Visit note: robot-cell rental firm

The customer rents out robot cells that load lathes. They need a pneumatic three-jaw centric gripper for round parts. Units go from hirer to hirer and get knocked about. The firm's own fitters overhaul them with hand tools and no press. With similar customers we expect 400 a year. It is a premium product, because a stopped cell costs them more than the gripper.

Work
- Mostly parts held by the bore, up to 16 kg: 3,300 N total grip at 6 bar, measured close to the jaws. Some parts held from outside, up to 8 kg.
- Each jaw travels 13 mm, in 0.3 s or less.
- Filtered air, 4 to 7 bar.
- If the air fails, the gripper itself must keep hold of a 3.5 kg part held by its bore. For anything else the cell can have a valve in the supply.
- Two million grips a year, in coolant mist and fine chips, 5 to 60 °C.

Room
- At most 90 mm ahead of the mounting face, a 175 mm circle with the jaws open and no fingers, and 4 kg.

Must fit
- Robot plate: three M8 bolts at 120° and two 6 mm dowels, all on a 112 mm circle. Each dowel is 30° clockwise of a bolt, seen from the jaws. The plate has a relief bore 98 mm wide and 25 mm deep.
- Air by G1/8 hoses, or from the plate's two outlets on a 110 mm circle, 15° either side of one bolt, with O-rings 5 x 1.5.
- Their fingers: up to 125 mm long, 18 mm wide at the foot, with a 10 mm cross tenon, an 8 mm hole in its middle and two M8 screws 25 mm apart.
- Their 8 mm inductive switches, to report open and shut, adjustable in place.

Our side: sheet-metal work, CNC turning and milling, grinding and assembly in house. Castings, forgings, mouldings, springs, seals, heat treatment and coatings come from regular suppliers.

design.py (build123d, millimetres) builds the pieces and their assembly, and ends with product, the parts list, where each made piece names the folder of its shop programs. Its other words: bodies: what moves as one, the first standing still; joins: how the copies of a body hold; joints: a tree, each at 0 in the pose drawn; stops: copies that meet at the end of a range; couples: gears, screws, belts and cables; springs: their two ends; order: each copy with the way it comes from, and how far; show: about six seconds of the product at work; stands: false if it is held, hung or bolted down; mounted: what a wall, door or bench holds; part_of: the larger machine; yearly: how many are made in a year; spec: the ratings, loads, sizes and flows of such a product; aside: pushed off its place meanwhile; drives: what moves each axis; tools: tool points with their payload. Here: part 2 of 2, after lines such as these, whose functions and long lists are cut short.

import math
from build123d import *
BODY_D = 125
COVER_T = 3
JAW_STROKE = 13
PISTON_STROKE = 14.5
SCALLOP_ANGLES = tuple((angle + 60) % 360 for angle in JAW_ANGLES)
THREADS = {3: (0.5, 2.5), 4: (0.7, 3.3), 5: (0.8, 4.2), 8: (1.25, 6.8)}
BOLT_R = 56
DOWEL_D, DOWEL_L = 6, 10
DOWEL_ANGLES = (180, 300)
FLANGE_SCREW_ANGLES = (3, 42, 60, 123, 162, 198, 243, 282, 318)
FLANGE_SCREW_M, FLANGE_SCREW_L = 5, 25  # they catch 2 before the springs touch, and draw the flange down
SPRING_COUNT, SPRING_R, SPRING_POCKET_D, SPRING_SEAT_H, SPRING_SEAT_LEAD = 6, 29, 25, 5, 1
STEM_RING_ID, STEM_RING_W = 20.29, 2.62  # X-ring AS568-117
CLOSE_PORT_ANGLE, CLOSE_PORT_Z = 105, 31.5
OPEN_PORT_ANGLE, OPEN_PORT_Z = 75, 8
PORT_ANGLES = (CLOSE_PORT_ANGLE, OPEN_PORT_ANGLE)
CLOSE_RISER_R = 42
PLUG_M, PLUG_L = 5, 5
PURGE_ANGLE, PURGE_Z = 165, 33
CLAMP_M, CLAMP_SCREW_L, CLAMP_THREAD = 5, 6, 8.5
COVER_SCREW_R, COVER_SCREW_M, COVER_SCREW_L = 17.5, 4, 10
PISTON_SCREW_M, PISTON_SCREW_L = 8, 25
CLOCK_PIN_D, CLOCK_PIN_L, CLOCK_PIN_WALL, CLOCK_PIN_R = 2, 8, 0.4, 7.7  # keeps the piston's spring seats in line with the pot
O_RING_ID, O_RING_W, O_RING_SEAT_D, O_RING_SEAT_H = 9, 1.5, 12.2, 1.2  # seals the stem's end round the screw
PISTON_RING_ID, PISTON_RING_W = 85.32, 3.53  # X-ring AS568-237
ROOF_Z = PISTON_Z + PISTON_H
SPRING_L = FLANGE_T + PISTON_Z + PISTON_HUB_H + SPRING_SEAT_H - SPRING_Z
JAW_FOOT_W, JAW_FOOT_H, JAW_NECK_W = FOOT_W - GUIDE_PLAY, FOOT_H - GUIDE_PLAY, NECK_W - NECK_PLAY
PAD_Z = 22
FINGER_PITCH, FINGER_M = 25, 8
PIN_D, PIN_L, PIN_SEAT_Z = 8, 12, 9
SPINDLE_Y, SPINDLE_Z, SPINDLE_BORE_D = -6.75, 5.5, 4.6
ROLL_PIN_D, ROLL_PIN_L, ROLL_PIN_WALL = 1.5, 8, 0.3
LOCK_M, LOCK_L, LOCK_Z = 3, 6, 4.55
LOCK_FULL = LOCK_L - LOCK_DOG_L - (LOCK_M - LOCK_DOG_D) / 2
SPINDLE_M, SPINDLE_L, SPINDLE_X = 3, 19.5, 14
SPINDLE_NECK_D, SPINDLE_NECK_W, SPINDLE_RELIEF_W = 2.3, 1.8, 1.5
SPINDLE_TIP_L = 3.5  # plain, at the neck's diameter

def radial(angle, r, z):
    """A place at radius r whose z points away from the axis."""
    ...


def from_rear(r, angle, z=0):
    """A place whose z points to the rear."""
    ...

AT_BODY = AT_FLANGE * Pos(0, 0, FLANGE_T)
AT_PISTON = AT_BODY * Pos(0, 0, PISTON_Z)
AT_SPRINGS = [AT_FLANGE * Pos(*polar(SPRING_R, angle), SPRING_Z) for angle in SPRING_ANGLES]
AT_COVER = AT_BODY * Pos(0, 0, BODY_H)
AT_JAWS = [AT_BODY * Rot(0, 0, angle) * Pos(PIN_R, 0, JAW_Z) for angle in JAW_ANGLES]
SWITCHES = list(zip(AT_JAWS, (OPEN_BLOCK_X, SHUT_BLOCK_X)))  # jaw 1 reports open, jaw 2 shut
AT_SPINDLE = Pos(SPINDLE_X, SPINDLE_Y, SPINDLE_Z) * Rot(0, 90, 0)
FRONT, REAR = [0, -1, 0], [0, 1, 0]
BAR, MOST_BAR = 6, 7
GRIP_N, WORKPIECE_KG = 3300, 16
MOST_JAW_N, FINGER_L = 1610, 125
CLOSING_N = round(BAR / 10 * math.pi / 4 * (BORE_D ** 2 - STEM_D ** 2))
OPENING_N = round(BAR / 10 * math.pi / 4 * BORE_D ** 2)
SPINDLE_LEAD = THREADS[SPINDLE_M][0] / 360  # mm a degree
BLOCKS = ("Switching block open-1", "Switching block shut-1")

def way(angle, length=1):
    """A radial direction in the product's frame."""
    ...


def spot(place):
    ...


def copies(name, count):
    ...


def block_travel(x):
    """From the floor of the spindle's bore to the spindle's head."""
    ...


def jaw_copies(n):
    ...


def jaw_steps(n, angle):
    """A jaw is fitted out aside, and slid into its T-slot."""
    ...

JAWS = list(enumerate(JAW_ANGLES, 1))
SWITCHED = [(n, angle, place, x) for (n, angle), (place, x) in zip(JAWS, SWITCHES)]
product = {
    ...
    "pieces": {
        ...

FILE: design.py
        "Spindle": {"folder": "spindle", "material": "free-cutting steel 11SMnPb30", "finish": "blackened steel",
                    "threads": [{"male": True, "d": SPINDLE_M, "pitch": THREADS[SPINDLE_M][0], "from": [0, 0, -SPINDLE_RELIEF_W], "to": [0, 0, SPINDLE_TIP_L - SPINDLE_L]}]},
        "Spring": {"folder": "spring", "material": "spring steel", "finish": "oiled spring steel"},
        "Sensor sleeve": {"folder": "sleeve", "material": "aluminium 6061-T6", "finish": "aluminium"},
        "Clamping bolt": {"folder": "clamp_bolt", "material": "brass C360", "finish": "brass"},
        "Cover screw": {"bought": f"ISO10642 M{COVER_SCREW_M}x{COVER_SCREW_L}", "finish": "#55535a blackened steel"},
        "Piston screw": {"bought": f"ISO10642 M{PISTON_SCREW_M}x{PISTON_SCREW_L}", "finish": "blackened steel"},
        "Flange screw": {"bought": f"ISO4762 M{FLANGE_SCREW_M}x{FLANGE_SCREW_L}", "finish": "blackened steel"},
        "Port plug": {"bought": f"ISO4026 M{PLUG_M}x{PLUG_L}", "finish": "blackened steel"},
        "Pressure screw": {"bought": f"ISO4026 M{CLAMP_M}x{CLAMP_SCREW_L}", "finish": "blackened steel"},
        "Block screw": {"bought": f"dog point set screw ISO 4028 M{LOCK_M} x {LOCK_L}", "material": "steel 45H", "finish": "blackened steel", "grams": 0.2,
                        "threads": [{"male": True, "d": LOCK_M, "pitch": THREADS[LOCK_M][0], "from": [0, 0, 0], "to": [0, 0, -LOCK_FULL]}]},
        "Jaw pin": {"bought": f"hardened dowel pin {PIN_D} m6 x {PIN_L}, steel, DIN 6325", "material": "hardened steel, 60 HRC", "finish": "ground steel", "grams": 4.5},
        "Flange dowel": {"bought": f"hardened dowel pin {DOWEL_D} m6 x {DOWEL_L}, steel, DIN 6325", "material": "hardened steel, 60 HRC", "finish": "ground steel", "grams": 2.1},
        "Roll pin": {"bought": f"slotted spring pin ISO 8752 {ROLL_PIN_D} x {ROLL_PIN_L}", "material": "spring steel", "finish": "oiled spring steel", "grams": 0.07},
        "Clocking pin": {"bought": f"slotted spring pin ISO 8752 {CLOCK_PIN_D} x {CLOCK_PIN_L}", "material": "spring steel", "finish": "oiled spring steel", "grams": 0.12},
        "Stem O-ring": {"bought": f"ORING {O_RING_ID}x{O_RING_W}", "material": "rubber NBR", "finish": "black rubber"},
        "Piston X-ring": {"bought": f"X-ring seal {PISTON_RING_ID} x {PISTON_RING_W}, NBR 70", "material": "rubber NBR", "finish": "black rubber", "grams": 3.5},
        "Stem X-ring": {"bought": f"X-ring seal {STEM_RING_ID} x {STEM_RING_W}, NBR 70", "material": "rubber NBR", "finish": "black rubber", "grams": 0.5},
    },
    "bodies": {
        "housing": ["Body-1"],
        "piston": ["Wedge-1", "Piston-1", "Piston screw-1", "Piston X-ring-1", "Stem O-ring-1", "Clocking pin-1"],
        **{f"jaw {n}": [f"Jaw-{n}", f"Jaw pin-{n}"] + [f"Roll pin-{n}"] * (n <= len(SWITCHES)) for n, _ in JAWS},
        **{f"spindle {n}": [f"Spindle-{n}"] for n, *_ in SWITCHED},
        **{f"block {n}": [BLOCKS[n - 1], f"Block screw-{n}"] for n, *_ in SWITCHED},
    },
    # The screws are locked with a weak threadlocker, the pressure screws too, and the port plugs are sealed with it; it isn't listed as a join
    "joins": [
        ["Clocking pin-1", "Piston-1", "press"],
        *[[f"Jaw pin-{n}", f"Jaw-{n}", "press"] for n, _ in JAWS],
        *[[f"Roll pin-{n}", f"Jaw-{n}", "press"] for n, *_ in SWITCHED],
        *[[name, "Body-1", "press"] for name in copies("Flange dowel", len(DOWEL_ANGLES)) + copies("Sensor sleeve", len(SWITCHES))],
    ],
    "joints": [
        {"name": "piston", "type": "slide", "on": "housing", "moves": "piston", "at": spot(AT_PISTON), "axis": FRONT, "range": [-PISTON_STROKE, 0]},
        *[{"name": f"jaw {n}", "type": "slide", "on": "housing", "moves": f"jaw {n}", "at": spot(AT_JAWS[n - 1] * Pos(0, 0, JAW_FOOT_H / 2)), "axis": way(angle), "range": [-JAW_STROKE, 0]} for n, angle in JAWS],
        *[{"name": f"spindle {n}", "type": "hinge", "on": f"jaw {n}", "moves": f"spindle {n}", "at": spot(place * AT_SPINDLE), "axis": way(angle),
           "range": [-mm / SPINDLE_LEAD for mm in reversed(block_travel(x))]} for n, angle, place, x in SWITCHED],
        *[{"name": f"block {n}", "type": "slide", "on": f"jaw {n}", "moves": f"block {n}", "at": spot(place * Pos(x, 0, SPINDLE_Z)), "axis": way(angle), "range": block_travel(x)} for n, angle, place, x in SWITCHED],
    ],
    "stops": [
        {"joint": "piston", "at": 0, "between": ["Piston-1", "Body-1"]},
        {"joint": "piston", "at": -PISTON_STROKE, "between": ["Piston-1", "Flange-1"]},
    ],
    "couples": [
        *[{"follows": f"jaw {n}", "drive": "piston", "ratio": JAW_STROKE / PISTON_STROKE, "between": [f"Jaw-{n}", "Wedge-1"]} for n, _ in JAWS],
        *[{"follows": f"block {n}", "drive": f"spindle {n}", "ratio": -SPINDLE_LEAD, "between": [BLOCKS[n - 1], f"Spindle-{n}"]} for n, *_ in SWITCHED],
    ],
    "springs": [{"copy": name, "from": ["housing", spot(place)], "to": ["piston", spot(place * Pos(0, 0, SPRING_L))]} for name, place in zip(copies("Spring", SPRING_COUNT), AT_SPRINGS)],
    # Supply: filtered air at 4 to 7 bar from an outside 5/2 valve, to the two G1/8 ports or the hoseless ports.
    # There is no electric part: the inductive switches are options, and their seats are left empty.
    # Rated is the closing air's own pull; the springs take 0.90 to 1.55 kN from it, and add as much to opening. The speed is an estimate.
    "drives": [{"joint": "piston", "by": ["Body-1", "Piston-1"], "rated": CLOSING_N, "peak": round(CLOSING_N * MOST_BAR / BAR), "speed": 70, "brake": False}],
    "tools": [{"on": "Cover-1", "at": spot(AT_COVER * Pos(0, 0, COVER_T)), "payload_kg": WORKPIECE_KG}],
    # T-slots, hooks, stem, cylinder and X-rings are greased as they go together
    "order": [
        {"put": ["Body-1"]},
        {"put": ["Stem X-ring-1"], "from": REAR, "travel": 40},
        {"put": copies("Sensor sleeve", len(SWITCHES)), "from": FRONT, "travel": 45},
        *[{"put": [f"{name}-{n}"], "from": way(angle - 90), "travel": 40} for n, angle, *_ in SWITCHED for name in ("Clamping bolt", "Pressure screw")],
        *[step for n, angle in JAWS for step in jaw_steps(n, angle)],
        # The jaws stand drawn out while the wedge is lowered, and run in with it once its hooks have entered them
        {"put": ["Wedge-1"], "from": FRONT, "travel": 50, "aside": {name: way(angle, 10) for n, angle in JAWS for name in jaw_copies(n)}},
        {"group": "piston", "steps": [{"put": ["Piston-1"]}, *[{"put": [name], "from": FRONT, "travel": 12} for name in ("Piston X-ring-1", "Clocking pin-1", "Stem O-ring-1")]]},
        {"put": ["@piston"], "from": REAR, "travel": 35},
        {"put": ["Piston screw-1"], "from": REAR, "travel": 45},
        {"put": copies("Flange dowel", len(DOWEL_ANGLES)), "from": REAR, "travel": 12},
        # Gasket and springs stand in the flange; its screws, turned in rounds, load the springs, and let them off again before they come free
        {"group": "flange", "steps": [{"put": ["Flange-1"]}, {"put": ["Gasket-1"], "from": FRONT, "travel": 10}, {"put": copies("Spring", SPRING_COUNT), "from": FRONT, "travel": 30}]},
        {"put": ["@flange"], "from": REAR, "travel": 45},
        {"put": copies("Flange screw", len(FLANGE_SCREW_ANGLES)), "from": REAR, "travel": 35},
        {"put": copies("Port plug", len(PORT_ANGLES)), "from": REAR, "travel": 10},
        {"put": ["Port plug-3"], "from": way(PURGE_ANGLE), "travel": 10},
        {"put": ["Cover-1"], "from": FRONT, "travel": 10},
        {"put": copies("Cover screw", len(SCALLOP_ANGLES)), "from": FRONT, "travel": 15},
    ],
    "show": [{"move": {"piston": -PISTON_STROKE}, "seconds": 1.2}, {"move": {"piston": 0}, "seconds": 1.2},
             {"move": {"piston": -PISTON_STROKE}, "seconds": 0.6}, {"move": {"piston": -PISTON_STROKE}, "seconds": 1.2}, {"move": {"piston": 0}, "seconds": 0.6}, {"move": {"piston": 0}, "seconds": 1.2}],
    "stands": False,
    "mounted": ["Flange-1"],
    "part_of": "robot arm",
    "spec": {
        "grams": 3400,
        "mates": [["Flange-1", f"PCD {2 * BOLT_R}"], ["Body-1", "G1/8"], ["Jaw-1", f"M{FINGER_M}"]],
        "work": [{"drive": "piston", "by": "fluid", "out": "jaw 1", "travel": JAW_STROKE, "newtons": GRIP_N, "rated": OPENING_N}],
        "loads": [{"in": "Body-1", "bar": MOST_BAR}, *[{"on": f"Jaw-{n}", "newtons": MOST_JAW_N, "way": way(angle, -1), "at": spot(AT_JAWS[n - 1] * Pos(0, 0, PAD_Z + FINGER_L))} for n, angle in JAWS]],
        "flows": [
            {"of": "air", "bar": BAR, "in": spot(AT_BODY * radial(CLOSE_PORT_ANGLE, BODY_D / 2 - 2, CLOSE_PORT_Z)), "out": spot(AT_BODY * from_rear(CLOSE_RISER_R, CLOSE_PORT_ANGLE, ROOF_Z - 0.5)), "bore": 2.5},
            {"of": "air", "bar": BAR, "in": spot(AT_BODY * radial(OPEN_PORT_ANGLE, BODY_D / 2 - 2, OPEN_PORT_Z)), "out": spot(AT_BODY * Pos(0, 0, OPEN_PORT_Z)), "bore": 2.5},
        ],
    },
}
